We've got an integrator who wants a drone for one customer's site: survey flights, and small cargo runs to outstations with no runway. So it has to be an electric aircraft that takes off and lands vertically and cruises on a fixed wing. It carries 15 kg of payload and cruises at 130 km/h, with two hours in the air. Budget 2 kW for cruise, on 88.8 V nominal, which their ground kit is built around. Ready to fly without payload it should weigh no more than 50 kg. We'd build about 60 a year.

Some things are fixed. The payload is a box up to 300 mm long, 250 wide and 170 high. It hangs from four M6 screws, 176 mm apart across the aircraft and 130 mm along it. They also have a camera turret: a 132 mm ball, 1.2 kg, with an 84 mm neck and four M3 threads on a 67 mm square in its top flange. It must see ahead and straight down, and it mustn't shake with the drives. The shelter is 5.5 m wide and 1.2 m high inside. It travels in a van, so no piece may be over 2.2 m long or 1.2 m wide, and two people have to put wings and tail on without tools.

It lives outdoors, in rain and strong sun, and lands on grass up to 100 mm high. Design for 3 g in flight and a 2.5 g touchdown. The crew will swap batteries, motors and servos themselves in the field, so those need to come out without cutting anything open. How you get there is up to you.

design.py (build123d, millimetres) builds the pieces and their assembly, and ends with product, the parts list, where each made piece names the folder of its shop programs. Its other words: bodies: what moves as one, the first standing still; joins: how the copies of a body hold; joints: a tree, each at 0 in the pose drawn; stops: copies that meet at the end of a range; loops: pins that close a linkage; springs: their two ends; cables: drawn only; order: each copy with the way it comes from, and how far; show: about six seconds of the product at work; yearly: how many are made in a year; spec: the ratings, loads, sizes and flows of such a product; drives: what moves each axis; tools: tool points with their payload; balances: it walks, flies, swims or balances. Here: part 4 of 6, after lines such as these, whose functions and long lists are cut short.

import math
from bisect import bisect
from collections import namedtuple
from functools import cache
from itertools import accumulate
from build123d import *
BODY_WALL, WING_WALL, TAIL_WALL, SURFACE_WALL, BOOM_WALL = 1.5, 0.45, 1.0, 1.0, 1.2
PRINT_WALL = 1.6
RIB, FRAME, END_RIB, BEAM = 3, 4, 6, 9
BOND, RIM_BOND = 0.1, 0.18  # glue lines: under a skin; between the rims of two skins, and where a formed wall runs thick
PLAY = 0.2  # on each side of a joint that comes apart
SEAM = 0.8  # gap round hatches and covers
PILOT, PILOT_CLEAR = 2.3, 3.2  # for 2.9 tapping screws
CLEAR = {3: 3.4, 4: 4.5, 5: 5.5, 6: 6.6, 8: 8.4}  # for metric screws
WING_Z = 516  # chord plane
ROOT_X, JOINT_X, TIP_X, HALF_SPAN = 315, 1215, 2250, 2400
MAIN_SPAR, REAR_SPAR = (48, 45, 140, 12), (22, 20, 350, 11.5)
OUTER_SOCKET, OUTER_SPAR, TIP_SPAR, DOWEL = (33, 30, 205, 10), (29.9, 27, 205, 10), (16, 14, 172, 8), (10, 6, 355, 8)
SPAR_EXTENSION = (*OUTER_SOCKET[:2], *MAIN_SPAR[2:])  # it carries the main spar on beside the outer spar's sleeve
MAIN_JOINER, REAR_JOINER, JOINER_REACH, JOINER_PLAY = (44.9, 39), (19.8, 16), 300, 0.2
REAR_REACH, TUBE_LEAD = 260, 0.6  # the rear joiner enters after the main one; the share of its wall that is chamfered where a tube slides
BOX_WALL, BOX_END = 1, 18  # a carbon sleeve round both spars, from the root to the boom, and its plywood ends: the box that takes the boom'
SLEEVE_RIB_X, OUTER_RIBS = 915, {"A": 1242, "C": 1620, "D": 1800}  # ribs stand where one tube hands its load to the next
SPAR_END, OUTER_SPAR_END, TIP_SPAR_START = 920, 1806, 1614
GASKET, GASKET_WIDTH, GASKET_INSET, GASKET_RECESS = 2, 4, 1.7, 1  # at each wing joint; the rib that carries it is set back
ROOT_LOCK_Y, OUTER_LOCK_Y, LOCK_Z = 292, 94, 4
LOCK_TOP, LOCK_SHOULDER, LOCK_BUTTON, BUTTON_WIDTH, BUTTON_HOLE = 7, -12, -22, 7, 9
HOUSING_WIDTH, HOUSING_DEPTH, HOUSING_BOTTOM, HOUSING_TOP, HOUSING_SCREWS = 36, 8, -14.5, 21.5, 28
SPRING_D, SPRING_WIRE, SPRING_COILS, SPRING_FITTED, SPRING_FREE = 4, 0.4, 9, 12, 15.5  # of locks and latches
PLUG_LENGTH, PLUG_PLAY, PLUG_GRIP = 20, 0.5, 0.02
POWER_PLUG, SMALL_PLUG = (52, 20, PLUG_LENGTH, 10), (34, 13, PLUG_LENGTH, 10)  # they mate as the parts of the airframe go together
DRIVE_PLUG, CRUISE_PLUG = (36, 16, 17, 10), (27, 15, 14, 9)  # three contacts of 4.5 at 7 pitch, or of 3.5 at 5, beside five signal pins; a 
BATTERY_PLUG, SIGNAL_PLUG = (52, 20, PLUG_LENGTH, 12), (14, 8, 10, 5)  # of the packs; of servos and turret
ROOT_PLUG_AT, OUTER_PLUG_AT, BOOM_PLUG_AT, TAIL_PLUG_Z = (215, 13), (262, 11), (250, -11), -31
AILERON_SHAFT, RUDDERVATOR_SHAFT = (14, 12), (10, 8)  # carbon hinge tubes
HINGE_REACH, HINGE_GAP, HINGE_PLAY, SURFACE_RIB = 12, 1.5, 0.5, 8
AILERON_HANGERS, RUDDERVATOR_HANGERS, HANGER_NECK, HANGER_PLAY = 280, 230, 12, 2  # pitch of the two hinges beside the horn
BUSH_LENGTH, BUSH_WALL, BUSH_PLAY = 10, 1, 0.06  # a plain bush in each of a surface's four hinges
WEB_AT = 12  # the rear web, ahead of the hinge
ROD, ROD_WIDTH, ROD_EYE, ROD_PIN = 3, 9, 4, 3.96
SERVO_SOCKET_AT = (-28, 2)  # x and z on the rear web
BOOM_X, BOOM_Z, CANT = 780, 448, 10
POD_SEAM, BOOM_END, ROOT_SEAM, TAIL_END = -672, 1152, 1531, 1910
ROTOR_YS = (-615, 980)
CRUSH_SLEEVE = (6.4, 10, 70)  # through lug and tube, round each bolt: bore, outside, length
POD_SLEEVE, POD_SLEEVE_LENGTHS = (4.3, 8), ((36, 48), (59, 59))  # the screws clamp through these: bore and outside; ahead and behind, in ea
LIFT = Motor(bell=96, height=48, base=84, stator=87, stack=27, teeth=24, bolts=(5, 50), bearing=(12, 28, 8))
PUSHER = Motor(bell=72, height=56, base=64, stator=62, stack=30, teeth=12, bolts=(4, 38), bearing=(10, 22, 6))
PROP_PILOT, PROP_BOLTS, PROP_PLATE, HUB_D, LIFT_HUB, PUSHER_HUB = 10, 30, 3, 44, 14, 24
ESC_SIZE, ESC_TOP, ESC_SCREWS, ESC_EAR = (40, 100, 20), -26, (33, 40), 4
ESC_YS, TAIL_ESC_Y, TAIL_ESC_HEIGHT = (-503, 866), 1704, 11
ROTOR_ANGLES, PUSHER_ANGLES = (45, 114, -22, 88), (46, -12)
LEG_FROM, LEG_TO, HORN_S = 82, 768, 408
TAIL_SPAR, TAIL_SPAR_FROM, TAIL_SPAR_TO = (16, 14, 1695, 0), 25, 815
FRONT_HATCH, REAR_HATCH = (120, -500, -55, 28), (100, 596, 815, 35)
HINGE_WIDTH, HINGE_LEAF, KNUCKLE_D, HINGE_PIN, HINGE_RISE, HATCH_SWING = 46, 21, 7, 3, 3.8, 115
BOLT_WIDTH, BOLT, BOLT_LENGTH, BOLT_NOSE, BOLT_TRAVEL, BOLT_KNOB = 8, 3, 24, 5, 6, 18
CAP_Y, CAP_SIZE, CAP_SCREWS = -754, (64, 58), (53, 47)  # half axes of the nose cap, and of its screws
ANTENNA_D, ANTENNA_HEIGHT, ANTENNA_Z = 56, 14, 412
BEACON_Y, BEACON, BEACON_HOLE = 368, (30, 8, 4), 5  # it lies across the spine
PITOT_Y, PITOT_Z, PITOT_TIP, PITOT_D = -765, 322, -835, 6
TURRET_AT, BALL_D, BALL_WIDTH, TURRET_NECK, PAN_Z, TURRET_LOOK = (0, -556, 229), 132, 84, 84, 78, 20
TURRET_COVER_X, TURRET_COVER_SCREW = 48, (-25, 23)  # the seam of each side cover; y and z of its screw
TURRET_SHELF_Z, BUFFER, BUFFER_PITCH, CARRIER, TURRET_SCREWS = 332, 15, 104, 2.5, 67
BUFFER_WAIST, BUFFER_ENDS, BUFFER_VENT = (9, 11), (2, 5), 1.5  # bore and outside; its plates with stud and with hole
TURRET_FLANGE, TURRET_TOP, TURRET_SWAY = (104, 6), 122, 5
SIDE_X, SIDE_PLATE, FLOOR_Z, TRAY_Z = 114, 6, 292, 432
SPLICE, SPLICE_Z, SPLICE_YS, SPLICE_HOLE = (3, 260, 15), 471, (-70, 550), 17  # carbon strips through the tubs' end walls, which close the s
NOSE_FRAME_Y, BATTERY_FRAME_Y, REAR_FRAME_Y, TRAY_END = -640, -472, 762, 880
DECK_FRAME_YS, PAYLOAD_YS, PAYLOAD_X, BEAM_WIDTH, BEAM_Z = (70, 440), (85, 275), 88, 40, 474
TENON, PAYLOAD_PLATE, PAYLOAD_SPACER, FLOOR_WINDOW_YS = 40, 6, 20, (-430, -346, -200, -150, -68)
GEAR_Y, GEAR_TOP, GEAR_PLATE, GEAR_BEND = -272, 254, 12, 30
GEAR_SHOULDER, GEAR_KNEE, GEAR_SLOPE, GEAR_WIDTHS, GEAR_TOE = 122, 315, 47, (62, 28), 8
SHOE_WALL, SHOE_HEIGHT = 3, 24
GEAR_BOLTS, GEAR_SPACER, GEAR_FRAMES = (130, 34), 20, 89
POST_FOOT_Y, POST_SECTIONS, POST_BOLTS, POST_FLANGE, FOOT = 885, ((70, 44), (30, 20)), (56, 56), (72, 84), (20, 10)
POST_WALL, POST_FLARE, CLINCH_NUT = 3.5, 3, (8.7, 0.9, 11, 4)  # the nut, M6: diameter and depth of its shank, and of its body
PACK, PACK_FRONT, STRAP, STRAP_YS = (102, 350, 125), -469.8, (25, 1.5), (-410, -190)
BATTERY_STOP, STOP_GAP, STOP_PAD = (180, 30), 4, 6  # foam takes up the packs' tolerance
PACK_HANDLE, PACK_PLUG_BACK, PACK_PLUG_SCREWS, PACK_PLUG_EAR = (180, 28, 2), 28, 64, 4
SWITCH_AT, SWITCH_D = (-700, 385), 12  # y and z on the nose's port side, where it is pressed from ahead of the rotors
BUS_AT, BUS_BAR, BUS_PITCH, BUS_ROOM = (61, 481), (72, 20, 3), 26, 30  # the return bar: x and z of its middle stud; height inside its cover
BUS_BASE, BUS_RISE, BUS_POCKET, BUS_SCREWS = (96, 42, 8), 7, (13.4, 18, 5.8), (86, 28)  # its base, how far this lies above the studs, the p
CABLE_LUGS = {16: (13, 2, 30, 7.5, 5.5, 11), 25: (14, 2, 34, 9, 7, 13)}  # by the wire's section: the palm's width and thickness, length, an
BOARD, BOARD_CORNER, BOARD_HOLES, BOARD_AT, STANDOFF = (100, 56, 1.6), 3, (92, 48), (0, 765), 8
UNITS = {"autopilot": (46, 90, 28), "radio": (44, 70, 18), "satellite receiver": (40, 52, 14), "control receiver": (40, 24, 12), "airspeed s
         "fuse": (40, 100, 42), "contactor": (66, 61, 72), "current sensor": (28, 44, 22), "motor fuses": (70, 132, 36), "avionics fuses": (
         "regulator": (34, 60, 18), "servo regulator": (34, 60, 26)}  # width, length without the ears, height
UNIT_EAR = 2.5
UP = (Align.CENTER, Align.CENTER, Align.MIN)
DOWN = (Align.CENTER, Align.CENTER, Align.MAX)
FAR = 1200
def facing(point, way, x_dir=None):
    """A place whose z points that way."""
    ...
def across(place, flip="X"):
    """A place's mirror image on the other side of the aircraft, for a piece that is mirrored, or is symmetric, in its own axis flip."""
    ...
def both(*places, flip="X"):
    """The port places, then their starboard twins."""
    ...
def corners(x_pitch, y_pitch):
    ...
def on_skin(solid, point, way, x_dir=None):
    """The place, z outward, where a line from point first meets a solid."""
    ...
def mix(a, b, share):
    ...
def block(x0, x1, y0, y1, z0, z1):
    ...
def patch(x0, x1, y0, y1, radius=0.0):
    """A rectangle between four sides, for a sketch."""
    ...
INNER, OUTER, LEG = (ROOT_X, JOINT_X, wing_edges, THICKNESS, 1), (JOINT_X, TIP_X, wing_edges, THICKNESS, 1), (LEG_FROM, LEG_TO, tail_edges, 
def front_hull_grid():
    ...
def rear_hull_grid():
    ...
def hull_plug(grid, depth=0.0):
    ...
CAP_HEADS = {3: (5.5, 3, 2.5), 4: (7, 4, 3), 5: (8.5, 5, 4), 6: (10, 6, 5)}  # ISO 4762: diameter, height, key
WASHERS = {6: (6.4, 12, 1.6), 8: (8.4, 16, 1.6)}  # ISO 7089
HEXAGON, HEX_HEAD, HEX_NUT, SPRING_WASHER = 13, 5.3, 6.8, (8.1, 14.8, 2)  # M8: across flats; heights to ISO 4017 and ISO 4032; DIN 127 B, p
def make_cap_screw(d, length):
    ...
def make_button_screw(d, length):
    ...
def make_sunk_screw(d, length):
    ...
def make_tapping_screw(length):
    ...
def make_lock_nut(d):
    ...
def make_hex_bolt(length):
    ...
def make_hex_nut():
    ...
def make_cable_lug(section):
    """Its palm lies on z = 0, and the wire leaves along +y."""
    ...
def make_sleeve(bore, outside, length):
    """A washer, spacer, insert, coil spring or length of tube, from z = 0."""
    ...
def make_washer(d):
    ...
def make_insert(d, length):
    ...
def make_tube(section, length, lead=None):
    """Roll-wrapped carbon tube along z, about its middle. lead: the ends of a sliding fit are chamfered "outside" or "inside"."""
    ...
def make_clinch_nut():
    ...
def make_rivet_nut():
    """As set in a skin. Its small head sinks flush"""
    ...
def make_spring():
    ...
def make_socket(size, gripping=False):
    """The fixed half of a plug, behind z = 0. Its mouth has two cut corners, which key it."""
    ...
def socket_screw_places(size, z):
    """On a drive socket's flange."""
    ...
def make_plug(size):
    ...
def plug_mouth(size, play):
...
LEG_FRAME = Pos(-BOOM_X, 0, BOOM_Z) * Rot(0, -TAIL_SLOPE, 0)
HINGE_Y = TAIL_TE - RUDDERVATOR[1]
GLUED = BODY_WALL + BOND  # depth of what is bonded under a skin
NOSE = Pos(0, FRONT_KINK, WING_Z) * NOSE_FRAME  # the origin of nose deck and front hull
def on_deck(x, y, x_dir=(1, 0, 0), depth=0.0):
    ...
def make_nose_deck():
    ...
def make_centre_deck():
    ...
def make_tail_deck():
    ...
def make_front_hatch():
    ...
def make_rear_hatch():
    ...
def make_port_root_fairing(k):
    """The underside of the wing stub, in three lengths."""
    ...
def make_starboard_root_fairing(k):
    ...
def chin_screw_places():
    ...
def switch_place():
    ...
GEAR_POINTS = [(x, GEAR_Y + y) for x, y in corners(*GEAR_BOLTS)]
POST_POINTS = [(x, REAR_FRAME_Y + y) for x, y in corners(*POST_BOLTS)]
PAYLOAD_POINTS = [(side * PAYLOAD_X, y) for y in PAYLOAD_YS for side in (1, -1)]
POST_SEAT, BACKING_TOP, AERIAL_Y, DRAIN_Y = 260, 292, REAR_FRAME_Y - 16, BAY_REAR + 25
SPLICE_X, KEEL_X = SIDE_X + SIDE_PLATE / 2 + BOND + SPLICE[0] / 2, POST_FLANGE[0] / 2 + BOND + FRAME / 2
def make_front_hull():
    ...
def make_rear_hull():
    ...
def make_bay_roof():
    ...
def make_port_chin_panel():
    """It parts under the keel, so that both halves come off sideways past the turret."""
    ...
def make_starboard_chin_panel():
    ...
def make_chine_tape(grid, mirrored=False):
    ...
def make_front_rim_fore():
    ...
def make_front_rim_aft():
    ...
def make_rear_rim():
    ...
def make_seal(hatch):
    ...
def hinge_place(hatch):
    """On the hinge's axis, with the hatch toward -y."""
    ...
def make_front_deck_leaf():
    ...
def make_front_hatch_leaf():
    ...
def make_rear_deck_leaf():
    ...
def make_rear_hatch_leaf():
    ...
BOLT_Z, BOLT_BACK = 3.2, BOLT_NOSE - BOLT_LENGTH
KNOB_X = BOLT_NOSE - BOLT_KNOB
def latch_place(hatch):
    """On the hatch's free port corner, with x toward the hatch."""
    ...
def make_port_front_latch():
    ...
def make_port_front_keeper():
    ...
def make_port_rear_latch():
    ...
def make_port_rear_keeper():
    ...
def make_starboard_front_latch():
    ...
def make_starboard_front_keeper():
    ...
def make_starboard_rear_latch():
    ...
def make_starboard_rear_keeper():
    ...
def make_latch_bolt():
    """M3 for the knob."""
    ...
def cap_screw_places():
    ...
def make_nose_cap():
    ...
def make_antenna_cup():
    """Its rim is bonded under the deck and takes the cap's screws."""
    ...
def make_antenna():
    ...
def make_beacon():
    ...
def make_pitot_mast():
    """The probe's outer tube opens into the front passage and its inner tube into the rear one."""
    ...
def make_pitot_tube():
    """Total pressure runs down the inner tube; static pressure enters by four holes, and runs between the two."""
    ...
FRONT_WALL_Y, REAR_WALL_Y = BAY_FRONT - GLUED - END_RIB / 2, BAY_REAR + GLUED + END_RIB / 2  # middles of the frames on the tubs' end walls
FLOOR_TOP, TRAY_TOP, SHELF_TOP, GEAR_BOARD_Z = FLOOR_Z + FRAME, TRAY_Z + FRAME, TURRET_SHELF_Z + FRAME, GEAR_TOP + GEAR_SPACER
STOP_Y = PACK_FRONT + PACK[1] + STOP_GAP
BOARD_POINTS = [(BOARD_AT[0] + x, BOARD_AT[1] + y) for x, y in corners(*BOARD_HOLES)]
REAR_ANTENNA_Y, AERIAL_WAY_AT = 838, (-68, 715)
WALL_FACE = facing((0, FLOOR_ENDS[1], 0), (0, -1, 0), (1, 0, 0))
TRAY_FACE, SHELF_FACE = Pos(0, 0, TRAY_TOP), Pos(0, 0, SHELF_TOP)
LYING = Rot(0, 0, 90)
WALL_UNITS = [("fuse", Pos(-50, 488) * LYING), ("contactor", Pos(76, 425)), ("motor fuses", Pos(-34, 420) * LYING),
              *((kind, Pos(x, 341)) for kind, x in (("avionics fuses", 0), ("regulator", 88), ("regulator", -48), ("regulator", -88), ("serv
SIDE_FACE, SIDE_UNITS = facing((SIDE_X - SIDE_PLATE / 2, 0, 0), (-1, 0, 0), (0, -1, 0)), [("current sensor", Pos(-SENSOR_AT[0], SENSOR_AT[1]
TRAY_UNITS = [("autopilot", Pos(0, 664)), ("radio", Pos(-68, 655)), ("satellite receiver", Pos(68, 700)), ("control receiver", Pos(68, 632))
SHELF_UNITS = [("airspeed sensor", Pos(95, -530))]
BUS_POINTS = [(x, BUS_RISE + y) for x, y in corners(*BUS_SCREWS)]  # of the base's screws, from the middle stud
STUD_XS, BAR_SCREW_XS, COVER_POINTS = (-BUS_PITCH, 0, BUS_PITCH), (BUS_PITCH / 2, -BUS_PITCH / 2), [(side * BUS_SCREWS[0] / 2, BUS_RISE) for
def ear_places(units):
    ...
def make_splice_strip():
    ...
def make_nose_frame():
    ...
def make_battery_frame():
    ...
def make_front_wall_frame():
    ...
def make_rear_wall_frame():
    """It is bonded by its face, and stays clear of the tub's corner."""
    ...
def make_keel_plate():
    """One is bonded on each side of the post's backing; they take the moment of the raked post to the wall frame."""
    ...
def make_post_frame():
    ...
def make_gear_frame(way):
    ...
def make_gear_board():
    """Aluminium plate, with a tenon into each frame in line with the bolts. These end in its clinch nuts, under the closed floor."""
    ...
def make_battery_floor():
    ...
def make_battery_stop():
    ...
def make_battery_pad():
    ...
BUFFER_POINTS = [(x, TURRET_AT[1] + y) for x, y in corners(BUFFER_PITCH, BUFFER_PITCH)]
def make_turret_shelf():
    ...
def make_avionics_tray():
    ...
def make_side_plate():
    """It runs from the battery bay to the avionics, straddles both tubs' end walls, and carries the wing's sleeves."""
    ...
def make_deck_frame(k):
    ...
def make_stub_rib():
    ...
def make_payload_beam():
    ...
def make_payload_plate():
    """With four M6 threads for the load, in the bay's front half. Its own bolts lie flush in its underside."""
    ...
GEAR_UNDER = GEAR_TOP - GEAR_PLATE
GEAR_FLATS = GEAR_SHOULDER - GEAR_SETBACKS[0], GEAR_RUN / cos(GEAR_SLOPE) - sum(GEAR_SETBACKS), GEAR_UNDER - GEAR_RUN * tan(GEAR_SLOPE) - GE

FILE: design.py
def make_gear_bow():
    """Both front legs, bent from one soft plate and then hardened to T6; its underside is z = 0."""
    wide, narrow = GEAR_WIDTHS
    past = lambda place, length, angle: place * Pos(length, 0, -GEAR_BEND) * Rot(0, angle, 0) * Pos(0, 0, GEAR_BEND)
    leg = past(Pos(), GEAR_FLATS[0], GEAR_SLOPE)
    foot = past(leg, GEAR_FLATS[1], 90 - GEAR_SLOPE)
    with BuildPart() as bow:
        extrude(patch(0, GEAR_FLATS[0], -wide / 2, wide / 2), GEAR_PLATE)
        with BuildSketch(Plane(leg)):
            Polygon((0, -wide / 2), (GEAR_FLATS[1], -narrow / 2), (GEAR_FLATS[1], narrow / 2), (0, wide / 2), align=None)
        with BuildSketch(Plane(foot)) as toe:
            add(patch(0, GEAR_FLATS[2], -narrow / 2, narrow / 2))
            fillet(toe.vertices().group_by(Axis.X)[-1], GEAR_TOE)
        extrude(amount=GEAR_PLATE)
        for place, width, angle in ((Pos(GEAR_FLATS[0], 0, 0), wide, GEAR_SLOPE), (leg * Pos(GEAR_FLATS[1], 0, 0), narrow, 90 - GEAR_SLOPE)):
            revolve(place * Plane.YZ.location * patch(-width / 2, width / 2, 0, GEAR_PLATE), Axis((place * Pos(0, 0, -GEAR_BEND)).position, (0, 1, 0)), angle)
        mirror(about=Plane.YZ)
        with GridLocations(*GEAR_BOLTS, 2, 2):
            Hole(CLEAR[6] / 2)
    return bow.part


def make_gear_shoe():
    """Rubber, bonded on the toe of a front leg."""
    def toe(grow):
        half = GEAR_WIDTHS[1] / 2 + grow
        return extrude(Plane.YZ * patch(-half, half, SHOE_WALL - grow, 2 * SHOE_HEIGHT, GEAR_TOE + grow), GEAR_PLATE / 2 + grow, both=True, mode=Mode.PRIVATE)

    with BuildPart() as shoe:
        add(toe(SHOE_WALL))
        fillet(shoe.edges().filter_by(Axis.X, reverse=True), SHOE_WALL)
        add(toe(BOND), mode=Mode.SUBTRACT)
        split(bisect_by=Plane.XY.offset(SHOE_HEIGHT), keep=Keep.BOTTOM)
    return shoe.part


POST_WAY = Vector(0, POST_FOOT_Y - REAR_FRAME_Y, FOOT[1] - POST_SEAT).normalized()
AERIAL_PLACE = facing((0, AERIAL_Y, POST_SEAT + 4), POST_WAY, (1, 0, 0))


def make_rear_post():
    """The third leg; the data radio's aerial stands inside it."""
    def section(t, wall):
        return Pos(0, mix(REAR_FRAME_Y, POST_FOOT_Y, t), mix(POST_SEAT, FOOT[1], t)) * Wire([Edge.make_ellipse(*(mix(a, b, t) / 2 - wall for a, b in zip(*POST_SECTIONS)), Plane((0, 0, 0), (0, 1, 0)))])

    with BuildPart() as post:
        extrude(Pos(0, 0, POST_SEAT) * centred(REAR_FRAME_Y, *POST_FLANGE, 10), 30)
        add(hull_plug(rear_hull_grid, -BOND), mode=Mode.SUBTRACT)
        add(Solid.make_loft([section(0, -POST_FLARE), section(0.05, 0), section(1, 0)], ruled=True))
        add(Solid.make_loft([section(share, POST_WALL) for share in (0.04, 0.93)], ruled=True), mode=Mode.SUBTRACT)
        with Locations(AERIAL_PLACE):
            Hole(4 + BOND, 30)
        with Locations(*POST_POINTS):
            Hole(CLEAR[5] / 2)
        with Locations((0, POST_FOOT_Y, FOOT[1])):
            Cylinder(FOOT[0] / 2 - 1, 3, align=UP)
            Cylinder(2.5, 10, align=UP, mode=Mode.SUBTRACT)
    return post.part


def make_post_backing():
    with BuildPart() as backing:
        with BuildSketch(Plane.XY.offset(BACKING_TOP)):
            add(centred(REAR_FRAME_Y, *POST_FLANGE, 10))
            for way in (1, -1):
                add(patch(-13, 13, REAR_FRAME_Y + way * 7, REAR_FRAME_Y + way * 60, 4), mode=Mode.SUBTRACT)
            with Locations(*POST_POINTS):
                Circle(CLEAR[5] / 2, mode=Mode.SUBTRACT)
        extrude(amount=-40)
        with Locations(*((x, y, BACKING_TOP) for x, y in POST_POINTS)):
            Hole(3, 8)  # for M5 inserts
        add(hull_plug(rear_hull_grid, GLUED), mode=Mode.INTERSECT)
    return backing.part


def make_rubber_foot():
    with BuildPart() as foot:
        Cone(FOOT[0] / 2 - 2, FOOT[0] / 2, FOOT[1], align=UP)
        Cylinder(4.5, 6, align=UP, mode=Mode.SUBTRACT)
        Hole(CLEAR[4] / 2)
    return foot.part


# ---------------------------------------------------------------- turret, from the ball's centre; it looks along -y

CARRIER_Z = TURRET_SHELF_Z - BUFFER - CARRIER  # it hangs under the shelf, on screws that are reached from below
FLANGE_TOP, TURRET_FACE = CARRIER_Z - TURRET_AT[2], 50
TURRET_WINDOWS = {"day": (30, 22), "thermal": (42, -16)}  # diameter, and height on the face


def make_turret_base():
    with BuildPart() as base:
        extrude(Pos(0, 0, PAN_Z) * disc(TURRET_NECK), TURRET_TOP - PAN_Z)
        with Locations((0, 0, PAN_Z)):
            Cylinder(25.04, 15, align=UP, mode=Mode.SUBTRACT)
        extrude(Pos(0, 0, FLANGE_TOP) * (disc(TURRET_FLANGE[0]) - disc(TURRET_NECK - 2)), -TURRET_FLANGE[1])
        with Locations(*((x, y, FLANGE_TOP) for x, y in corners(TURRET_SCREWS, TURRET_SCREWS))):
            Hole(1.5, TURRET_FLANGE[1])
        extrude(Pos(0, 0, TURRET_TOP) * plug_mouth(SIGNAL_PLUG, PLUG_PLAY + PLUG_GRIP), -SIGNAL_PLUG[3] - 1, mode=Mode.SUBTRACT)
    return base.part


def disc(d):
    with BuildSketch() as sketch:
        Circle(d / 2)
    return sketch.sketch


def ball_body(radius):
    """A sphere with its poles on x."""
    return Solid.make_sphere(radius, Plane.YZ)


def make_turret_yoke():
    with BuildPart() as yoke:
        add(ball_body(BALL_D / 2) & block(-BALL_D / 2 + 1.5, BALL_D / 2 - 1.5, -FAR, FAR, -FAR, FAR))
        extrude(Pos(0, 0, 30) * disc(TURRET_NECK + 8), 27)
        extrude(Pos(0, 0, 30) * disc(TURRET_NECK), PAN_Z - 30.2)
        with Locations((0, 0, PAN_Z - 1)):
            Cylinder(25, 15.8, align=UP)
        add(ball_body(BALL_D / 2 + 0.8) & block(-BALL_WIDTH / 2 + 4, BALL_WIDTH / 2 - 4, -FAR, FAR, -FAR, FAR), mode=Mode.SUBTRACT)
        with Locations(Rot(0, 90, 0)):
            Cylinder(12.04, BALL_WIDTH + 10, mode=Mode.SUBTRACT)
        seam = math.sqrt(BALL_D ** 2 - 4 * TURRET_COVER_X ** 2)
        with Locations(*both(facing((TURRET_COVER_X, 0, 0), (1, 0, 0)))):
            add(make_sleeve(seam - 3, seam + 1, SEAM), mode=Mode.SUBTRACT)
        for place in both(on_skin(ball_body(BALL_D / 2), (FAR, *TURRET_COVER_SCREW), (-1, 0, 0))):
            with Locations(place):
                Cylinder(CAP_HEADS[3][0] / 2 + 0.4, 4, mode=Mode.SUBTRACT)
            with Locations(place * Pos(0, 0, -2)):
                add(make_button_screw(3, 1))
    return yoke.part


def window_place(kind):
    return facing((0, -TURRET_FACE, TURRET_WINDOWS[kind][1]), (0, -1, 0))


def make_turret_ball():
    with BuildPart() as ball:
        add(ball_body(BALL_D / 2) & block(-BALL_WIDTH / 2 + 4.3, BALL_WIDTH / 2 - 4.3, -TURRET_FACE, FAR, -FAR, FAR))
        with Locations(Rot(0, 90, 0)):
            Cylinder(12, BALL_WIDTH + 9.6)
        for kind, (d, _) in TURRET_WINDOWS.items():
            with Locations(window_place(kind)):
                Hole(d / 2, 2)
    return ball.part


def make_turret_window(kind):
    with BuildPart() as window:
        Cylinder(TURRET_WINDOWS[kind][0] / 2, 2, align=DOWN)
    return window.part


def make_turret_carrier():
    with BuildPart() as carrier:
        with BuildSketch():
            RectangleRounded(BUFFER_PITCH + 18, BUFFER_PITCH + 18, 9)
            with PolarLocations(BUFFER_PITCH + 30, 4):
                Circle(82, mode=Mode.SUBTRACT)
            Circle(TURRET_NECK / 2 + 0.3, mode=Mode.SUBTRACT)
            for pitch, d in ((BUFFER_PITCH, CLEAR[4]), (TURRET_SCREWS, CLEAR[3])):
                with GridLocations(pitch, pitch, 2, 2):
                    Circle(d / 2, mode=Mode.SUBTRACT)
        extrude(amount=CARRIER)
    return carrier.part


def make_buffer():
    """A soft, vented tube of silicone between two plates: an M4 stud at z = 0, an M4 hole in the other end. On four the turret swings at 18 Hz, a quarter of the rotors' speed."""
    with BuildPart() as buffer:
        Cylinder(BUFFER / 2, BUFFER_ENDS[0], align=UP)
        Cylinder(2, 10, align=DOWN)
        add(make_sleeve(*BUFFER_WAIST, BUFFER - BUFFER_ENDS[1]))
        with Locations(facing((0, 0, BUFFER / 2), (1, 0, 0))):
            Cylinder(BUFFER_VENT / 2, BUFFER, align=UP, mode=Mode.SUBTRACT)
        with Locations((0, 0, BUFFER)):
            Cylinder(BUFFER / 2, BUFFER_ENDS[1], align=DOWN)
            Hole(2, 4)
    return buffer.part


# ---------------------------------------------------------------- supply and avionics

def make_unit(kind):
    """A sealed case with two screw ears."""
    width, length, height = UNITS[kind]
    with BuildPart() as unit:
        extrude(centred(0, width, length, 3), height)
        chamfer(unit.edges().group_by(Axis.Z)[-1], 1.5)
        extrude(centred(0, 12, length + 19, 4), UNIT_EAR)
        with GridLocations(1, length + 10, 1, 2):
            Hole(PILOT_CLEAR / 2)
    return unit.part


PACK_PLUG_Y, PACK_SCREW_XS = PACK[1] - PACK_PLUG_BACK, (PACK_PLUG_SCREWS / 2, -PACK_PLUG_SCREWS / 2)


def make_battery():
    """From its front lower edge; a webbing handle stands between the straps."""
    (width, length, height), (span, rise, webbing) = PACK, PACK_HANDLE
    with BuildPart() as pack:
        add(block(-width / 2, width / 2, 0, length, 0, height))
        fillet(pack.edges().filter_by(Axis.Y), 6)
        with BuildSketch(Plane.YZ):
            for wall, mode in ((0, Mode.ADD), (webbing, Mode.SUBTRACT)):
                add(patch((length - span) / 2 + wall, (length + span) / 2 - wall, height - rise + wall, height + rise - wall, rise - 4 - wall), mode=mode)
        extrude(amount=STRAP[0] / 2, both=True)
        extrude(Pos(0, PACK_PLUG_Y, height) * plug_mouth(BATTERY_PLUG, PLUG_PLAY + PLUG_GRIP), -BATTERY_PLUG[3] - 1, mode=Mode.SUBTRACT)  # it grips the plug
        with Locations(*((x, PACK_PLUG_Y, height) for x in PACK_SCREW_XS)):
            Hole(2, 10)
    return pack.part


def make_battery_plug():
    """Two captive screws lock it on its pack."""
    with BuildPart() as part:
        add(make_plug(BATTERY_PLUG))
        extrude(centred(0, PACK_PLUG_SCREWS + 12, 12, 4), PACK_PLUG_EAR)
        with Locations(*((x, 0) for x in PACK_SCREW_XS)):
            Hole(CLEAR[4] / 2)
    return part.part


def make_strap():
    width, thickness = STRAP
    with BuildPart() as strap:
        with BuildSketch(Plane.XZ):
            add(patch(-PACK[0] - BOND - thickness, PACK[0] + BOND + thickness, FLOOR_Z - thickness, FLOOR_TOP + PACK[2] + thickness, 1.6))
            add(patch(-PACK[0] - BOND, PACK[0] + BOND, FLOOR_Z, FLOOR_TOP + PACK[2]), mode=Mode.SUBTRACT)
        extrude(amount=width / 2, both=True)
    return strap.part


def bus_pockets():
    width, length, _ = BUS_POCKET
    return [patch(x - width / 2, x + width / 2, -length / 2, length / 2, 2) for x in STUD_XS]


def make_bus_base():
    """Heat-proof laminate that only carries the bar and keeps the studs from turning: their heads bear on the copper, so no clamp force passes through it. M3 for bar and cover."""
    length, width, height = BUS_BASE
    with BuildPart() as base:
        with BuildSketch():
            add(centred(BUS_RISE, length, width, 4))
            with Locations(*BUS_POINTS):
                Circle(PILOT_CLEAR / 2, mode=Mode.SUBTRACT)
            with Locations(*((x, 0) for x in BAR_SCREW_XS), *COVER_POINTS):
                Circle(1.5, mode=Mode.SUBTRACT)
        extrude(amount=height)
        extrude(Pos(0, 0, height) * Sketch(bus_pockets()), -BUS_POCKET[2], mode=Mode.SUBTRACT)
    return base.part


def make_bus_cover():
    """It stands on the base and keeps fingers and tools off studs and lugs; the cables leave by slots."""
    length, width, height = BUS_BAR[0] + 2, BUS_BASE[1] - 2 * PRINT_WALL, BUS_ROOM - BUS_BASE[2]
    with BuildPart() as cover:
        extrude(centred(BUS_RISE, length + 2 * PRINT_WALL, width + 2 * PRINT_WALL, 2 + PRINT_WALL), height + PRINT_WALL)
        extrude(centred(BUS_RISE, BUS_BASE[0] - 2, 10, 4), UNIT_EAR)
        extrude(centred(BUS_RISE, length, width, 2), height, mode=Mode.SUBTRACT)
        for x in STUD_XS:
            extrude(Plane.XZ * patch(x - 5.5, x + 5.5, -height, BUS_BAR[2] + 10.5, 5), -FAR, mode=Mode.SUBTRACT)
        with Locations(*COVER_POINTS):
            Hole(CLEAR[3] / 2)
    return cover.part


def make_bus_bar():
    length, width, thickness = BUS_BAR
    with BuildPart() as bar:
        with BuildSketch():
            RectangleRounded(length, width, 3)
            with GridLocations(BUS_PITCH, 1, 3, 1):
                Circle(CLEAR[8] / 2, mode=Mode.SUBTRACT)
            with GridLocations(BUS_PITCH, 1, 2, 1):
                Circle(CLEAR[3] / 2, mode=Mode.SUBTRACT)
        extrude(amount=thickness)
    return bar.part


def make_interface_board():
    length, width, thickness = BOARD
    with BuildPart() as pcb:
        with BuildSketch():
            RectangleRounded(length, width, BOARD_CORNER)
            with GridLocations(*BOARD_HOLES, 2, 2):
                Circle(1.6, mode=Mode.SUBTRACT)
        extrude(amount=thickness)
    return pcb.part


def make_arming_switch():
    with BuildPart() as switch:
        Cylinder(8, 1.5, align=UP)
        Cylinder(4.5, 2, align=UP)
        Cylinder(SWITCH_D / 2, 12, align=DOWN)
        Cylinder(4.5, 22, align=DOWN)
    return switch.part


def make_switch_nut():
    with BuildPart() as nut:
        with BuildSketch():
            RegularPolygon(7, 6, major_radius=False)
            Circle(SWITCH_D / 2, mode=Mode.SUBTRACT)
        extrude(amount=3)
    return nut.part


# ---------------------------------------------------------------- where the copies go: port before starboard

WING, TURRET, OVER = Pos(0, 0, WING_Z), Pos(TURRET_AT), Rot(180, 0, 0)
BOOMS, LEGS = both(BOOM_FRAME), [across(LEG_FRAME), LEG_FRAME]
HATCHES = (FRONT_HATCH, REAR_HATCH)
OUTBOARD, AFT, UPWARD, DOWNWARD = (1, 0, 0), (0, 1, 0), (0, 0, 1), (0, 0, -1)

ROOT_JOINT, OUTER_JOINT = (WING * facing((x, *at), OUTBOARD, AFT) for x, at in ((ROOT_X, ROOT_PLUG_AT), (JOINT_X, OUTER_PLUG_AT)))
BOOM_JOINT, TAIL_JOINT = WING * facing((BOOM_X, *BOOM_PLUG_AT), DOWNWARD, AFT), facing((0, BOOM_END, TAIL_PLUG_Z), AFT, OUTBOARD)
LOCKS = [WING * Pos(ROOT_X, ROOT_LOCK_Y, LOCK_Z), WING * Pos(JOINT_X, OUTER_LOCK_Y, LOCK_Z)]
PACKS = both(Pos(PACK[0] / 2 + BOND, PACK_FRONT, FLOOR_TOP))
PACK_PLUG = Pos(0, PACK_PLUG_Y, PACK[2])

LIFT_MOTORS = [boom * Pos(0, y, MOTOR_Z) * OVER for boom in BOOMS for y in ROTOR_YS]
LIFT_ROTORS = [motor * Rot(0, 0, -angle) for motor, angle in zip(LIFT_MOTORS, ROTOR_ANGLES)]
PUSHER_MOTORS = [boom * PUSHER_PLACE for boom in BOOMS]
PUSHER_ROTORS = [Pos(motor.position) * ALONG_Y * Rot(0, 0, -angle) for motor, angle in zip(PUSHER_MOTORS, PUSHER_ANGLES)]
LIFT_SEAT, PUSHER_SEAT = LIFT.height + LIFT_HUB, PUSHER.height + PUSHER_HUB  # of the propellers' plates
LIFT_PROPS = [rotor * Pos(0, 0, LIFT_SEAT - LIFT_HUB / 2) * OVER for rotor in LIFT_ROTORS]
PUSHER_PROPS = [rotor * Pos(0, 0, PUSHER_SEAT - PUSHER_HUB / 2) * OVER for rotor in PUSHER_ROTORS]
CONTROLLERS = [boom * Pos(0, y, ESC_TOP) for boom in BOOMS for y in (*ESC_YS, TAIL_ESC_Y)]

JOINER_END, DOWEL_FROM = ROOT_X + JOINER_REACH, JOINT_X - 14
STOP_X, REAR_JOINER_END = JOINER_END + JOINER_PLAY, ROOT_X + REAR_REACH
SPARS = {"main": (MAIN_SPAR, ROOT_X + PLAY, SPAR_END), "rear": (REAR_SPAR, ROOT_X + PLAY, SPAR_END), "socket": (OUTER_SOCKET, SOCKET_FROM, JOINT_X - PLAY),
         "outer": (OUTER_SPAR, SOCKET_FROM + 10, OUTER_SPAR_END), "tip": (TIP_SPAR, TIP_SPAR_START, TIP_X + 2), "dowel": (DOWEL, DOWEL_FROM, OUTER_RIBS["A"] + RIB / 2),
         "main sleeve": (MAIN_SPAR, PLAY - ROOT_X, ROOT_X - PLAY), "rear sleeve": (REAR_SPAR, PLAY - ROOT_X, ROOT_X - PLAY),
         "main joiner": ((*MAIN_JOINER, *MAIN_SPAR[2:]), -JOINER_END, JOINER_END), "rear joiner": ((*REAR_JOINER, *REAR_SPAR[2:]), -REAR_JOINER_END, REAR_JOINER_END),
         "extension": (SPAR_EXTENSION, STOP_X, JOINT_X - PLAY), "tail": (TAIL_SPAR, TAIL_SPAR_FROM, TAIL_SPAR_TO)}  # section, from, to
LEADS = {**dict.fromkeys(("main joiner", "rear joiner", "outer", "dowel"), "outside"), **dict.fromkeys(("main", "rear", "socket", "main sleeve", "rear sleeve"), "inside")}
AILERON_TUBE, RUDDERVATOR_TUBE = AILERON_LENGTH + 2 * (HINGE_PLAY + HINGE_REACH - 2), RUDDERVATOR_LENGTH + 2 * HINGE_REACH
RUDDERVATOR_MIDDLE = Pos((LEG_FROM + LEG_TO) / 2, HINGE_Y, 0)
AERIAL = (8, 70)


def spar_tube(name):
    section, start, end = SPARS[name]
    return make_tube(section, end - start, LEADS.get(name))


def spar_place(name, x=None):
    (_, _, y, z), start, end = SPARS[name]
    return facing((x or (start + end) / 2, y, z), OUTBOARD, AFT)


def in_wings(*places, flip="X"):
    return both(*(WING * place for place in places), flip=flip)


def in_booms(*places):
    return [boom * place for boom in BOOMS for place in places]


def at_lugs(z, turn=Rot()):
    """Upright, at a height over the booms' axes."""
    return both(*(Pos(BOOM_X, y, BOOM_Z + z) * turn for y in LUG_YS), flip="Y")


def at_hangers(k, ends=False):
    """Of a control surface; with ends, its two outer hinges as well."""
    middle, pitch, length = (HINGES[k], AILERON_HANGERS, AILERON_LENGTH + 2 * HINGE_PLAY) if k < 2 else (in_legs(RUDDERVATOR_MIDDLE)[k - 2], RUDDERVATOR_HANGERS, LEG_TO - LEG_FROM)
    return [middle * Pos(way * span / 2, 0, 0) for span in (pitch, length + BUSH_LENGTH)[:1 + ends] for way in (-1, 1)]


def lift_plug_places():
    """For each lift drive: the supply's plug, then the motor's."""
    return both(*(BOOM_FRAME * Pos(0, y, 0) * pod_plug_place(side) for y in ROTOR_YS for side in (1, -1)))


def cruise_plug_places():
    starboard = [BOOMS[1] * place for place in TAIL_PLUGS]
    return [*map(across, starboard), *starboard]


def socket_screws():
    return [plug * place for size, plugs in ((DRIVE_PLUG, lift_plug_places()), (CRUISE_PLUG, cruise_plug_places())) for plug in plugs for place in socket_screw_places(size, -PLAY)]


def on_studs(z, turn=Rot()):
    return [BUS * Pos(x, 0, z) * turn for x in STUD_XS]


def in_legs(*places, flip="X"):
    return [*(across(LEG_FRAME * place, flip) for place in places), *(LEG_FRAME * place for place in places)]


def at_hinges(*places, flip="X"):
    """At the port and starboard aileron, then at the port and starboard ruddervator."""
    return [*in_wings(*(AILERON_HINGE * place for place in places), flip=flip), *in_legs(*(RUDDERVATOR_HINGE * place for place in places), flip=flip)]


def at_locks(*places, flip="Y"):
    return both(*(lock * place for lock in LOCKS for place in places), flip=flip)


def at_latches(place):
    """Front port, front starboard, rear port, rear starboard."""
    return [twin for hatch in HATCHES for twin in both(latch_place(hatch) * place, flip="Y")]


def at_points(points, z, turn=Rot()):
    return [Pos(x, y, z) * turn for x, y in points]


def bolt_circle(diameter, z, turn=Rot()):
    return [Rot(0, 0, 45 + 90 * k) * Pos(diameter / 2, 0, z) * turn for k in range(4)]


def rib_stations(length, horn=0):
    """From a surface's middle. One rib lies over the horn, and takes its load to both skins and the hinge tube."""
    end = (length - SURFACE_RIB) / 2
    return [Pos(x, 0, 0) for x in (-end, -end / 2, horn, end / 2, end)]


def pod_screws(sleeve):
    """The seats on the sleeves of that length."""
    return in_booms(*(Pos(seat) for pod, lengths in enumerate(POD_SLEEVE_LENGTHS) for k, seat in enumerate(pod_screw_seats(pod)) if lengths[k // 2] == sleeve))


def unit_places(kind):
    return [face * place for face, units in UNIT_FACES for name, place in units if name == kind]

UNIT_FACES = [(WALL_FACE, WALL_UNITS), (SIDE_FACE, SIDE_UNITS), (TRAY_FACE, TRAY_UNITS), (SHELF_FACE, SHELF_UNITS)]
SCREWED_EARS, BOLTED_EARS = ([face * place for face, units in faces for place in ear_places(units)] for faces in (UNIT_FACES[:2], UNIT_FACES[2:]))
HINGES = at_hinges(Pos())
ROD_PLACE = facing((ROD_ENDS[0] + ROD_ENDS[1]) / 2, OUTBOARD, ROD_ENDS[1] - ROD_ENDS[0])
ROD_PINS = [facing(end + Vector((ROD + PLAY) / 2, 0, 0), OUTBOARD) for end in ROD_ENDS]
WEB_PLACE = Pos(0, -WEB_AT - RIB / 2, 0)
BALL = TURRET * Rot(TURRET_LOOK, 0, 0)
BUS = WALL_FACE * Pos(*BUS_AT)
BUS_TOP, LUG_PALM, BUS_WASHER, BUS_SPRING = accumulate((BUS_BASE[2] + BUS_BAR[2], CABLE_LUGS[25][1], WASHERS[8][2], SPRING_WASHER[2]))  # the top of each layer on a stud
GASKET_X, BOX_MIDDLE = PLAY + GASKET_RECESS - GASKET / 2, Pos((BOX_FROM + BOX_TO) / 2, 0, 0)
SWITCH = switch_place()
SERVO_SOCKET = facing((SERVO_SOCKET_AT[0], -WEB_AT - RIB - BOND - SIGNAL_PLUG[2] - PLAY, SERVO_SOCKET_AT[1]), (0, -1, 0), OUTBOARD)
SLEEVE_FOOT = LUG_TOP - CRUSH_SLEEVE[2]
BOARD_Z = TRAY_TOP + STANDOFF
PAYLOAD_Z = BEAM_Z - PAYLOAD_SPACER


if __name__ == "__main__":
    boom_upper_skin, boom_lower_skin, pod_nose, tail_boom, boom_end = make_boom_upper_skin(), make_boom_lower_skin(), make_pod_nose(), make_tail_boom(), make_boom_end()
    front_pod_frame, rear_pod_frame, side_plate, stub_rib = make_front_pod_frame(), make_rear_pod_frame(), make_side_plate(), make_stub_rib()
    boom_former, boom_lug, controller_cradle, motor_plate = make_boom_former(), make_boom_lug(), make_controller_cradle(), make_motor_plate()
    aileron_rib, ruddervator_rib, servo_well, lock_housing, lock_plate = make_aileron_rib(), make_ruddervator_rib(), make_servo_well(), make_lock_housing(), make_lock_plate()
    aileron_hanger, ruddervator_hanger, tail_latch, tail_catch = make_aileron_hanger(), make_ruddervator_hanger(), make_tail_latch(), make_tail_catch()
    assembly = Compound(children=[
        # Fuselage skins and hatches
        NOSE * make_front_hull(),  # Front hull-1
        Pos() * make_rear_hull(),  # Rear hull-1
        Pos() * make_bay_roof(),  # Bay roof-1
        NOSE * make_nose_deck(),  # Nose deck-1
        Pos() * make_centre_deck(),  # Centre deck-1
        Pos() * make_tail_deck(),  # Tail deck-1
        Pos() * make_port_root_fairing(0),  # Port root fairing A-1
        Pos() * make_port_root_fairing(1),  # Port root fairing B-1
        Pos() * make_port_root_fairing(2),  # Port root fairing C-1
        Pos() * make_starboard_root_fairing(0),  # Starboard root fairing A-1
        Pos() * make_starboard_root_fairing(1),  # Starboard root fairing B-1
        Pos() * make_starboard_root_fairing(2),  # Starboard root fairing C-1
        Pos() * make_chine_tape(front_hull_grid),  # Port front chine tape-1
        Pos() * make_chine_tape(front_hull_grid, True),  # Starboard front chine tape-1
        Pos() * make_chine_tape(rear_hull_grid),  # Port rear chine tape-1
        Pos() * make_chine_tape(rear_hull_grid, True),  # Starboard rear chine tape-1
        Pos() * make_port_chin_panel(),  # Port chin panel-1
        Pos() * make_starboard_chin_panel(),  # Starboard chin panel-1
        *[place * Pos(0, 0, PRINT_WALL) * make_button_screw(3, 8) for place in chin_screw_places()],  # Chin screw with nylon patch
        *[place * make_rivet_nut() for place in chin_screw_places()],  # Chin nut
        Pos() * make_nose_cap(),  # Nose cap-1
        Pos() * make_antenna_cup(),  # Antenna cup-1
        *[place * make_tapping_screw(8) for place in cap_screw_places()],  # Nose cap screw
        Pos() * make_front_hatch(),  # Front hatch-1
        Pos() * make_rear_hatch(),  # Rear hatch-1
        Pos() * make_front_rim_fore(),  # Front rim fore-1
        Pos() * make_front_rim_aft(),  # Front rim aft-1
        Pos() * make_rear_rim(),  # Rear rim-1
        Pos() * make_seal(FRONT_HATCH),  # Front hatch seal-1
        Pos() * make_seal(REAR_HATCH),  # Rear hatch seal-1
        hinge_place(FRONT_HATCH) * make_front_deck_leaf(),  # Front deck leaf-1
        hinge_place(FRONT_HATCH) * make_front_hatch_leaf(),  # Front hatch leaf-1
        hinge_place(REAR_HATCH) * make_rear_deck_leaf(),  # Rear deck leaf-1
        hinge_place(REAR_HATCH) * make_rear_hatch_leaf(),  # Rear hatch leaf-1
        *[hinge_place(hatch) * facing((0.5 - HINGE_WIDTH / 2, 0, 0), OUTBOARD) * make_sleeve(0, HINGE_PIN, HINGE_WIDTH - 1) for hatch in HATCHES],  # Hinge pin
        at_latches(Pos())[0] * make_port_front_latch(),  # Port front latch-1
        at_latches(Pos())[1] * make_starboard_front_latch(),  # Starboard front latch-1
        at_latches(Pos())[2] * make_port_rear_latch(),  # Port rear latch-1
        at_latches(Pos())[3] * make_starboard_rear_latch(),  # Starboard rear latch-1
        at_latches(Pos())[0] * make_port_front_keeper(),  # Port front keeper-1
        at_latches(Pos())[1] * make_starboard_front_keeper(),  # Starboard front keeper-1
        at_latches(Pos())[2] * make_port_rear_keeper(),  # Port rear keeper-1
        at_latches(Pos())[3] * make_starboard_rear_keeper(),  # Starboard rear keeper-1
        *[place * make_latch_bolt() for place in at_latches(Pos())],  # Latch bolt
        *[place * make_cap_screw(3, 4) for place in at_latches(Pos(KNOB_X, 0, BOLT_Z + BOLT / 2))],  # Latch knob with thread lock
        *[place * make_spring() for place in at_latches(facing((BOLT_BACK - SPRING_FITTED, 0, BOLT_Z), OUTBOARD))],  # Latch spring
        # Fuselage frame
        Pos(0, NOSE_FRAME_Y, 0) * make_nose_frame(),  # Nose frame-1
        Pos(0, BATTERY_FRAME_Y, 0) * make_battery_frame(),  # Battery frame-1
        Pos(0, FRONT_WALL_Y, 0) * make_front_wall_frame(),  # Front wall frame-1
        Pos(0, REAR_WALL_Y, 0) * make_rear_wall_frame(),  # Rear wall frame-1
        Pos(0, REAR_FRAME_Y, 0) * make_post_frame(),  # Post frame-1
        Pos(0, GEAR_Y - GEAR_FRAMES / 2, 0) * make_gear_frame(-1),  # Front gear frame-1
        Pos(0, GEAR_Y + GEAR_FRAMES / 2, 0) * make_gear_frame(1),  # Rear gear frame-1
        Pos(0, 0, GEAR_BOARD_Z + END_RIB / 2) * make_gear_board(),  # Gear board-1
        Pos(0, 0, FLOOR_Z + FRAME / 2) * make_battery_floor(),  # Battery floor-1
        Pos(0, STOP_Y + BEAM / 2, 0) * make_battery_stop(),  # Battery stop-1
        Pos(0, STOP_Y - STOP_PAD / 2, FLOOR_TOP + BATTERY_STOP[1] / 2) * make_battery_pad(),  # Battery pad-1
        Pos(0, 0, TURRET_SHELF_Z + FRAME / 2) * make_turret_shelf(),  # Turret shelf-1
        Pos(0, 0, TRAY_Z + FRAME / 2) * make_avionics_tray(),  # Avionics tray-1
        *[place * side_plate for place in both(Pos(SIDE_X, 0, 0))],  # Side plate
        *[place * make_splice_strip() for place in both(*(Pos(SPLICE_X, y, SPLICE_Z) for y in SPLICE_YS))],  # Splice strip
        *[place * make_keel_plate() for place in both(Pos(KEEL_X, 0, 0))],  # Keel plate
        Pos(0, DECK_FRAME_YS[0], 0) * make_deck_frame(0),  # Front deck frame-1
        Pos(0, DECK_FRAME_YS[1], 0) * make_deck_frame(1),  # Rear deck frame-1
        *[place * stub_rib for place in in_wings(Pos(ROOT_X - PLAY - END_RIB / 2, 0, 0))],  # Stub rib
        WING * spar_place("main sleeve") * spar_tube("main sleeve"),  # Main sleeve-1
        WING * spar_place("rear sleeve") * spar_tube("rear sleeve"),  # Rear sleeve-1
        WING * spar_place("main joiner") * spar_tube("main joiner"),  # Main joiner-1
        WING * spar_place("rear joiner") * spar_tube("rear joiner"),  # Rear joiner-1
        *[Pos(0, y, BEAM_Z + BEAM / 2) * make_payload_beam() for y in PAYLOAD_YS],  # Payload beam
        Pos(0, 0, PAYLOAD_Z) * make_payload_plate(),  # Payload plate-1
        *[place * make_sunk_screw(6, 50) for place in at_points(PAYLOAD_POINTS, PAYLOAD_Z - PAYLOAD_PLATE, OVER)],  # Belly bolt
        *[place * make_washer(6) for place in at_points(PAYLOAD_POINTS, BEAM_Z + BEAM)],  # Belly washer
        *[place * make_lock_nut(6) for place in at_points(PAYLOAD_POINTS, BEAM_Z + BEAM + WASHERS[6][2])],  # Belly nut
        # Landing gear
        Pos(0, GEAR_Y, GEAR_UNDER) * make_gear_bow(),  # Gear bow-1
        *[place * make_gear_shoe() for place in both(Pos(GEAR_KNEE, GEAR_Y, 0))],  # Gear shoe
        *[place * make_cap_screw(6, 45) for place in at_points(GEAR_POINTS, GEAR_UNDER, OVER)],  # Gear bolt with nylon patch
        *[place * make_sleeve(WASHERS[6][0], 12, GEAR_SPACER) for place in (*at_points(GEAR_POINTS, GEAR_TOP), *at_points(PAYLOAD_POINTS, PAYLOAD_Z))],  # Belly spacer
        *[place * make_clinch_nut() for place in at_points(GEAR_POINTS, GEAR_BOARD_Z + END_RIB)],  # Gear nut
        Pos() * make_rear_post(),  # Rear post-1
        Pos() * make_post_backing(),  # Post backing-1
        *[place * make_cap_screw(5, 30) for place in at_points(POST_POINTS, POST_SEAT, OVER)],  # Post bolt with nylon patch
        *[place * make_insert(5, 8) for place in at_points(POST_POINTS, BACKING_TOP)],  # Post insert
        Pos(0, POST_FOOT_Y, 0) * make_rubber_foot(),  # Rubber foot-1
        Pos(0, POST_FOOT_Y, FOOT[1]) * OVER * make_insert(4, 8),  # Foot insert-1
        Pos(0, POST_FOOT_Y, 6) * OVER * make_cap_screw(4, 10),  # Foot screw with thread lock-1
        # Turret
        TURRET * make_turret_base(),  # Turret base-1
        TURRET * make_turret_yoke(),  # Turret yoke-1
        BALL * make_turret_ball(),  # Turret ball-1
        BALL * window_place("day") * make_turret_window("day"),  # Day camera window-1
        BALL * window_place("thermal") * make_turret_window("thermal"),  # Thermal camera window-1
        TURRET * Pos(0, 0, TURRET_TOP) * make_plug(SIGNAL_PLUG),  # Turret plug-1
        TURRET * Pos(0, 0, FLANGE_TOP) * make_turret_carrier(),  # Turret carrier-1
        *[TURRET * place * make_cap_screw(3, 8) for place in at_points(corners(TURRET_SCREWS, TURRET_SCREWS), FLANGE_TOP + CARRIER)],  # Turret screw with thread lock
        *[place * make_buffer() for place in at_points(BUFFER_POINTS, TURRET_SHELF_Z, OVER)],  # Turret buffer
        *[place * make_button_screw(4, 6) for place in at_points(BUFFER_POINTS, CARRIER_Z, OVER)],  # Buffer screw with thread lock
        *[place * make_lock_nut(4) for place in at_points(BUFFER_POINTS, SHELF_TOP)],  # Buffer nut
        # Supply and avionics
        *[place * make_battery() for place in PACKS],  # Battery
        *[place * PACK_PLUG * make_battery_plug() for place in PACKS],  # Battery plug
        *[place * PACK_PLUG * Pos(x, 0, PACK_PLUG_EAR) * make_cap_screw(4, 12) for place in PACKS for x in PACK_SCREW_XS],  # Battery plug screw
        *[Pos(0, y, 0) * make_strap() for y in STRAP_YS],  # Battery strap
        BUS * make_bus_base(),  # Bus base-1
        BUS * Pos(0, 0, BUS_BASE[2]) * make_bus_bar(),  # Bus bar-1
        *[place * make_hex_bolt(20) for place in on_studs(BUS_BASE[2], OVER * LYING)],  # Bus stud
        *[BUS * Pos(x, 0, BUS_TOP) * make_button_screw(3, 8) for x in BAR_SCREW_XS],  # Bus bar screw with thread lock
        on_studs(BUS_TOP)[0] * make_cable_lug(25),  # Battery lug-1
        *[place * make_cable_lug(16) for place in on_studs(BUS_TOP)[1:]],  # Return lug
        *[place * make_washer(8) for place in on_studs(LUG_PALM)],  # Bus washer
        *[place * make_sleeve(*SPRING_WASHER) for place in on_studs(BUS_WASHER)],  # Bus spring washer
        *[place * make_hex_nut() for place in on_studs(BUS_SPRING)],  # Bus nut
        *[BUS * place * make_tapping_screw(13) for place in at_points(BUS_POINTS, BUS_BASE[2])],  # Bus base screw
        BUS * Pos(0, 0, BUS_BASE[2]) * make_bus_cover(),  # Bus cover-1
        *[BUS * place * make_button_screw(3, 8) for place in at_points(COVER_POINTS, BUS_BASE[2] + UNIT_EAR)],  # Bus cover screw with nylon patch
        unit_places("fuse")[0] * make_unit("fuse"),  # Main fuse-1
        unit_places("contactor")[0] * make_unit("contactor"),  # Contactor-1
        unit_places("motor fuses")[0] * make_unit("motor fuses"),  # Motor fuse block-1
        unit_places("avionics fuses")[0] * make_unit("avionics fuses"),  # Avionics fuse block-1
        unit_places("current sensor")[0] * make_unit("current sensor"),  # Current sensor-1
        *[place * make_unit("regulator") for place in unit_places("regulator")],  # Regulator
        unit_places("servo regulator")[0] * make_unit("servo regulator"),  # Servo regulator-1
        unit_places("autopilot")[0] * make_unit("autopilot"),  # Autopilot-1
        unit_places("radio")[0] * make_unit("radio"),  # Data radio-1
        unit_places("satellite receiver")[0] * make_unit("satellite receiver"),  # Satellite receiver-1
        unit_places("control receiver")[0] * make_unit("control receiver"),  # Control receiver-1
        unit_places("airspeed sensor")[0] * make_unit("airspeed sensor"),  # Airspeed sensor-1
        *[place * Pos(0, 0, UNIT_EAR) * make_tapping_screw(8) for place in SCREWED_EARS],  # Unit screw
        *[place * Pos(0, 0, UNIT_EAR) * make_button_screw(3, 12) for place in BOLTED_EARS],  # Unit bolt
        *[place * Pos(0, 0, -FRAME) * OVER * make_lock_nut(3) for place in BOLTED_EARS],  # Unit nut
        Pos(*BOARD_AT, BOARD_Z) * Rot(0, 0, 180) * make_interface_board(),  # Interface board-1
        *[place * make_sleeve(3.2, 6, STANDOFF) for place in at_points(BOARD_POINTS, TRAY_TOP)],  # Board spacer
        *[place * make_cap_screw(3, 20) for place in at_points(BOARD_POINTS, BOARD_Z + BOARD[2])],  # Board screw
        *[place * make_lock_nut(3) for place in at_points(BOARD_POINTS, TRAY_Z, OVER)],  # Board nut
        SWITCH * make_arming_switch(),  # Arming switch-1
        SWITCH * OVER * Pos(0, 0, BODY_WALL + RIM_BOND) * make_switch_nut(),  # Switch nut-1
        *[place * make_antenna() for place in (Pos(0, CAP_Y, ANTENNA_Z + BOND), Pos(0, REAR_ANTENNA_Y, TRAY_TOP + BOND))],  # Satellite antenna
        AERIAL_PLACE * make_sleeve(0, *AERIAL),  # Radio aerial-1
        on_deck(0, BEACON_Y) * Pos(0, 0, BOND) * make_beacon(),  # Beacon-1
        Pos() * make_pitot_mast(),  # Pitot mast-1
        Pos(0, PITOT_TIP, PITOT_Z) * ALONG_Y * make_pitot_tube(),  # Pitot tube-1
        # Inner wings
        WING * make_port_inner_upper_skin(),  # Port inner upper skin-1
        WING * make_port_inner_lower_skin(),  # Port inner lower skin-1
        WING * make_starboard_inner_upper_skin(),  # Starboard inner upper skin-1
        WING * make_starboard_inner_lower_skin(),  # Starboard inner lower skin-1
        *[place * make_root_rib() for place in in_wings(Pos(ROOT_X + PIN_SEAT - END_RIB / 2, 0, 0))],  # Root rib
        *[place * make_gasket(INNER) for place in in_wings(Pos(ROOT_X + GASKET_X, 0, 0))],  # Root gasket
        *[place * make_inner_rib("C") for place in in_wings(Pos(INNER_RIBS["C"][0], 0, 0))],  # Inner rib C
        *[place * make_inner_rib("D") for place in in_wings(Pos(INNER_RIBS["D"][0], 0, 0))],  # Inner rib D
        *[place * make_inner_rib("E") for place in in_wings(Pos(INNER_RIBS["E"][0], 0, 0))],  # Inner rib E
        *[place * make_inner_end_rib() for place in in_wings(Pos(JOINT_X - PLAY - END_RIB / 2, 0, 0))],  # Inner end rib
        *[place * spar_tube("main") for place in in_wings(spar_place("main"))],  # Main spar
        *[place * spar_tube("rear") for place in in_wings(spar_place("rear"))],  # Rear spar
        *[place * make_box_sleeve() for place in in_wings(BOX_MIDDLE)],  # Box sleeve
        *[place * make_box_core() for place in in_wings(BOX_MIDDLE)],  # Box core
        *[place * make_root_box_end() for place in in_wings(Pos(BOX_FROM + BOX_END / 2, 0, 0))],  # Root box end
        *[place * make_boom_box_end() for place in in_wings(Pos(BOX_TO - BOX_END / 2, 0, 0))],  # Boom box end
        WING * make_port_wing_core("inner core A"),  # Port inner core A-1
        WING * make_port_wing_core("inner core B"),  # Port inner core B-1
        WING * make_port_wing_core("inner core C"),  # Port inner core C-1
        WING * make_starboard_wing_core("inner core A"),  # Starboard inner core A-1
        WING * make_starboard_wing_core("inner core B"),  # Starboard inner core B-1
        WING * make_starboard_wing_core("inner core C"),  # Starboard inner core C-1
        WING * make_edge_tape(INNER, 0),  # Port inner nose tape-1
        WING * make_edge_tape(INNER, 0, True),  # Starboard inner nose tape-1
        WING * make_edge_tape(INNER, 1),  # Port trailing tape-1
        WING * make_edge_tape(INNER, 1, True),  # Starboard trailing tape-1
        *[place * spar_tube("socket") for place in in_wings(spar_place("socket"))],  # Outer spar sleeve
        *[place * spar_tube("extension") for place in in_wings(spar_place("extension"))],  # Spar extension
        *[place * make_spar_ring() for place in in_wings(*(spar_place("main", x) for x in (STOP_X + BEAM / 2, SLEEVE_RIB_X)))],  # Spar ring
        *[place * make_spar_stop() for place in in_wings(spar_place("rear", REAR_JOINER_END + JOINER_PLAY + END_RIB / 2))],  # Spar stop
        *[place * make_front_hardpoint() for place in in_wings(Pos(BOOM_X, MAIN_SPAR[2], 0))],  # Front hardpoint
        *[place * make_rear_hardpoint() for place in in_wings(Pos(BOOM_X, REAR_SPAR[2], 0))],  # Rear hardpoint
        *[place * make_socket(POWER_PLUG) for place in both(ROOT_JOINT, BOOM_JOINT)],  # Power socket
        *[place * make_plug(POWER_PLUG) for place in both(ROOT_JOINT, BOOM_JOINT)],  # Power plug
        *[place * make_socket(SMALL_PLUG) for place in both(OUTER_JOINT, BOOM_FRAME * TAIL_JOINT)],  # Small socket
        *[place * make_plug(SMALL_PLUG) for place in both(OUTER_JOINT, BOOM_FRAME * TAIL_JOINT)],  # Small plug
        # Wing locks
        *[place * lock_housing for place in at_locks(Pos())],  # Lock housing
        *[place * lock_plate for place in at_locks(Pos())],  # Lock plate
        *[place * make_spring() for place in at_locks(Pos(LOCK_X, 0, LOCK_TOP))],  # Lock spring
        *[place * make_button_screw(3, 12) for place in at_locks(*(facing((-PLAY, way * HOUSING_SCREWS / 2, 0), OUTBOARD) for way in (1, -1)))],  # Lock screw with thread lock
        *[place * make_lock_pin() for place in at_locks(facing((0, 0, 0), OUTBOARD))],  # Lock pin
        # Outer wings
        WING * make_port_outer_upper_skin(),  # Port outer upper skin-1
        WING * make_port_outer_lower_skin(),  # Port outer lower skin-1
        WING * make_starboard_outer_upper_skin(),  # Starboard outer upper skin-1
        WING * make_starboard_outer_lower_skin(),  # Starboard outer lower skin-1
        WING * make_edge_tape(OUTER, 0),  # Port outer nose tape-1
        WING * make_edge_tape(OUTER, 0, True),  # Starboard outer nose tape-1
        *[place * make_outer_root_rib() for place in in_wings(Pos(JOINT_X + PIN_SEAT - END_RIB / 2, 0, 0))],  # Outer root rib
        *[place * make_gasket(OUTER) for place in in_wings(Pos(JOINT_X + GASKET_X, 0, 0))],  # Outer gasket
        *[place * make_outer_rib("A") for place in in_wings(Pos(OUTER_RIBS["A"], 0, 0))],  # Outer rib A
        *[place * make_outer_rib("C") for place in in_wings(Pos(OUTER_RIBS["C"], 0, 0))],  # Outer rib C
        *[place * make_outer_rib("D") for place in in_wings(Pos(OUTER_RIBS["D"], 0, 0))],  # Outer rib D
        WING * make_port_wing_core("outer core A"),  # Port outer core A-1
        WING * make_port_wing_core("outer core B"),  # Port outer core B-1
        WING * make_port_wing_core("outer core C"),  # Port outer core C-1
        WING * make_starboard_wing_core("outer core A"),  # Starboard outer core A-1
        WING * make_starboard_wing_core("outer core B"),  # Starboard outer core B-1
        WING * make_starboard_wing_core("outer core C"),  # Starboard outer core C-1
        *[place * spar_tube("outer") for place in in_wings(spar_place("outer"))],  # Outer spar
        *[place * spar_tube("tip") for place in in_wings(spar_place("tip"))],  # Tip spar
        *[place * spar_tube("dowel") for place in in_wings(spar_place("dowel"))],  # Wing dowel
        *[place * make_aileron_web() for place in at_hinges(WEB_PLACE, flip="Y")[:2]],  # Aileron web
        HINGES[0] * make_port_inner_hinge_block(),  # Port inner hinge block-1
        HINGES[0] * make_port_outer_hinge_block(),  # Port outer hinge block-1
        HINGES[1] * make_starboard_inner_hinge_block(),  # Starboard inner hinge block-1
        HINGES[1] * make_starboard_outer_hinge_block(),  # Starboard outer hinge block-1
        WING * make_port_wing_tip(),  # Port wing tip-1
        WING * make_starboard_wing_tip(),  # Starboard wing tip-1
        in_wings(light_place())[0] * make_tip_light(),  # Red tip light-1
        in_wings(light_place())[1] * make_tip_light(),  # Green tip light-1
        # Control surfaces and their servos
        *[hinge * AILERON_DROOP * Rot(0, turn, 0) * make_aileron_skin() for hinge in HINGES[:2] for turn in (0, 180)],  # Aileron skin

        *[hinge * AILERON_DROOP * place * aileron_rib for hinge in HINGES[:2] for place in rib_stations(AILERON_LENGTH)],  # Aileron rib
        *[hinge * Rot(0, 90, 0) * make_tube(AILERON_SHAFT, AILERON_TUBE) for hinge in HINGES[:2]],  # Aileron hinge tube
        HINGES[0] * make_port_aileron_horn(),  # Port aileron horn-1
        HINGES[1] * make_starboard_aileron_horn(),  # Starboard aileron horn-1
        *[place * make_ruddervator_skin() for place in in_legs(RUDDERVATOR_MIDDLE, RUDDERVATOR_MIDDLE * Rot(0, 180, 0))],  # Ruddervator skin
        *[place * ruddervator_rib for place in in_legs(*(RUDDERVATOR_MIDDLE * station for station in rib_stations(RUDDERVATOR_LENGTH, HORN_S - RUDDERVATOR_MIDDLE.position.X)))],  # Ruddervator rib
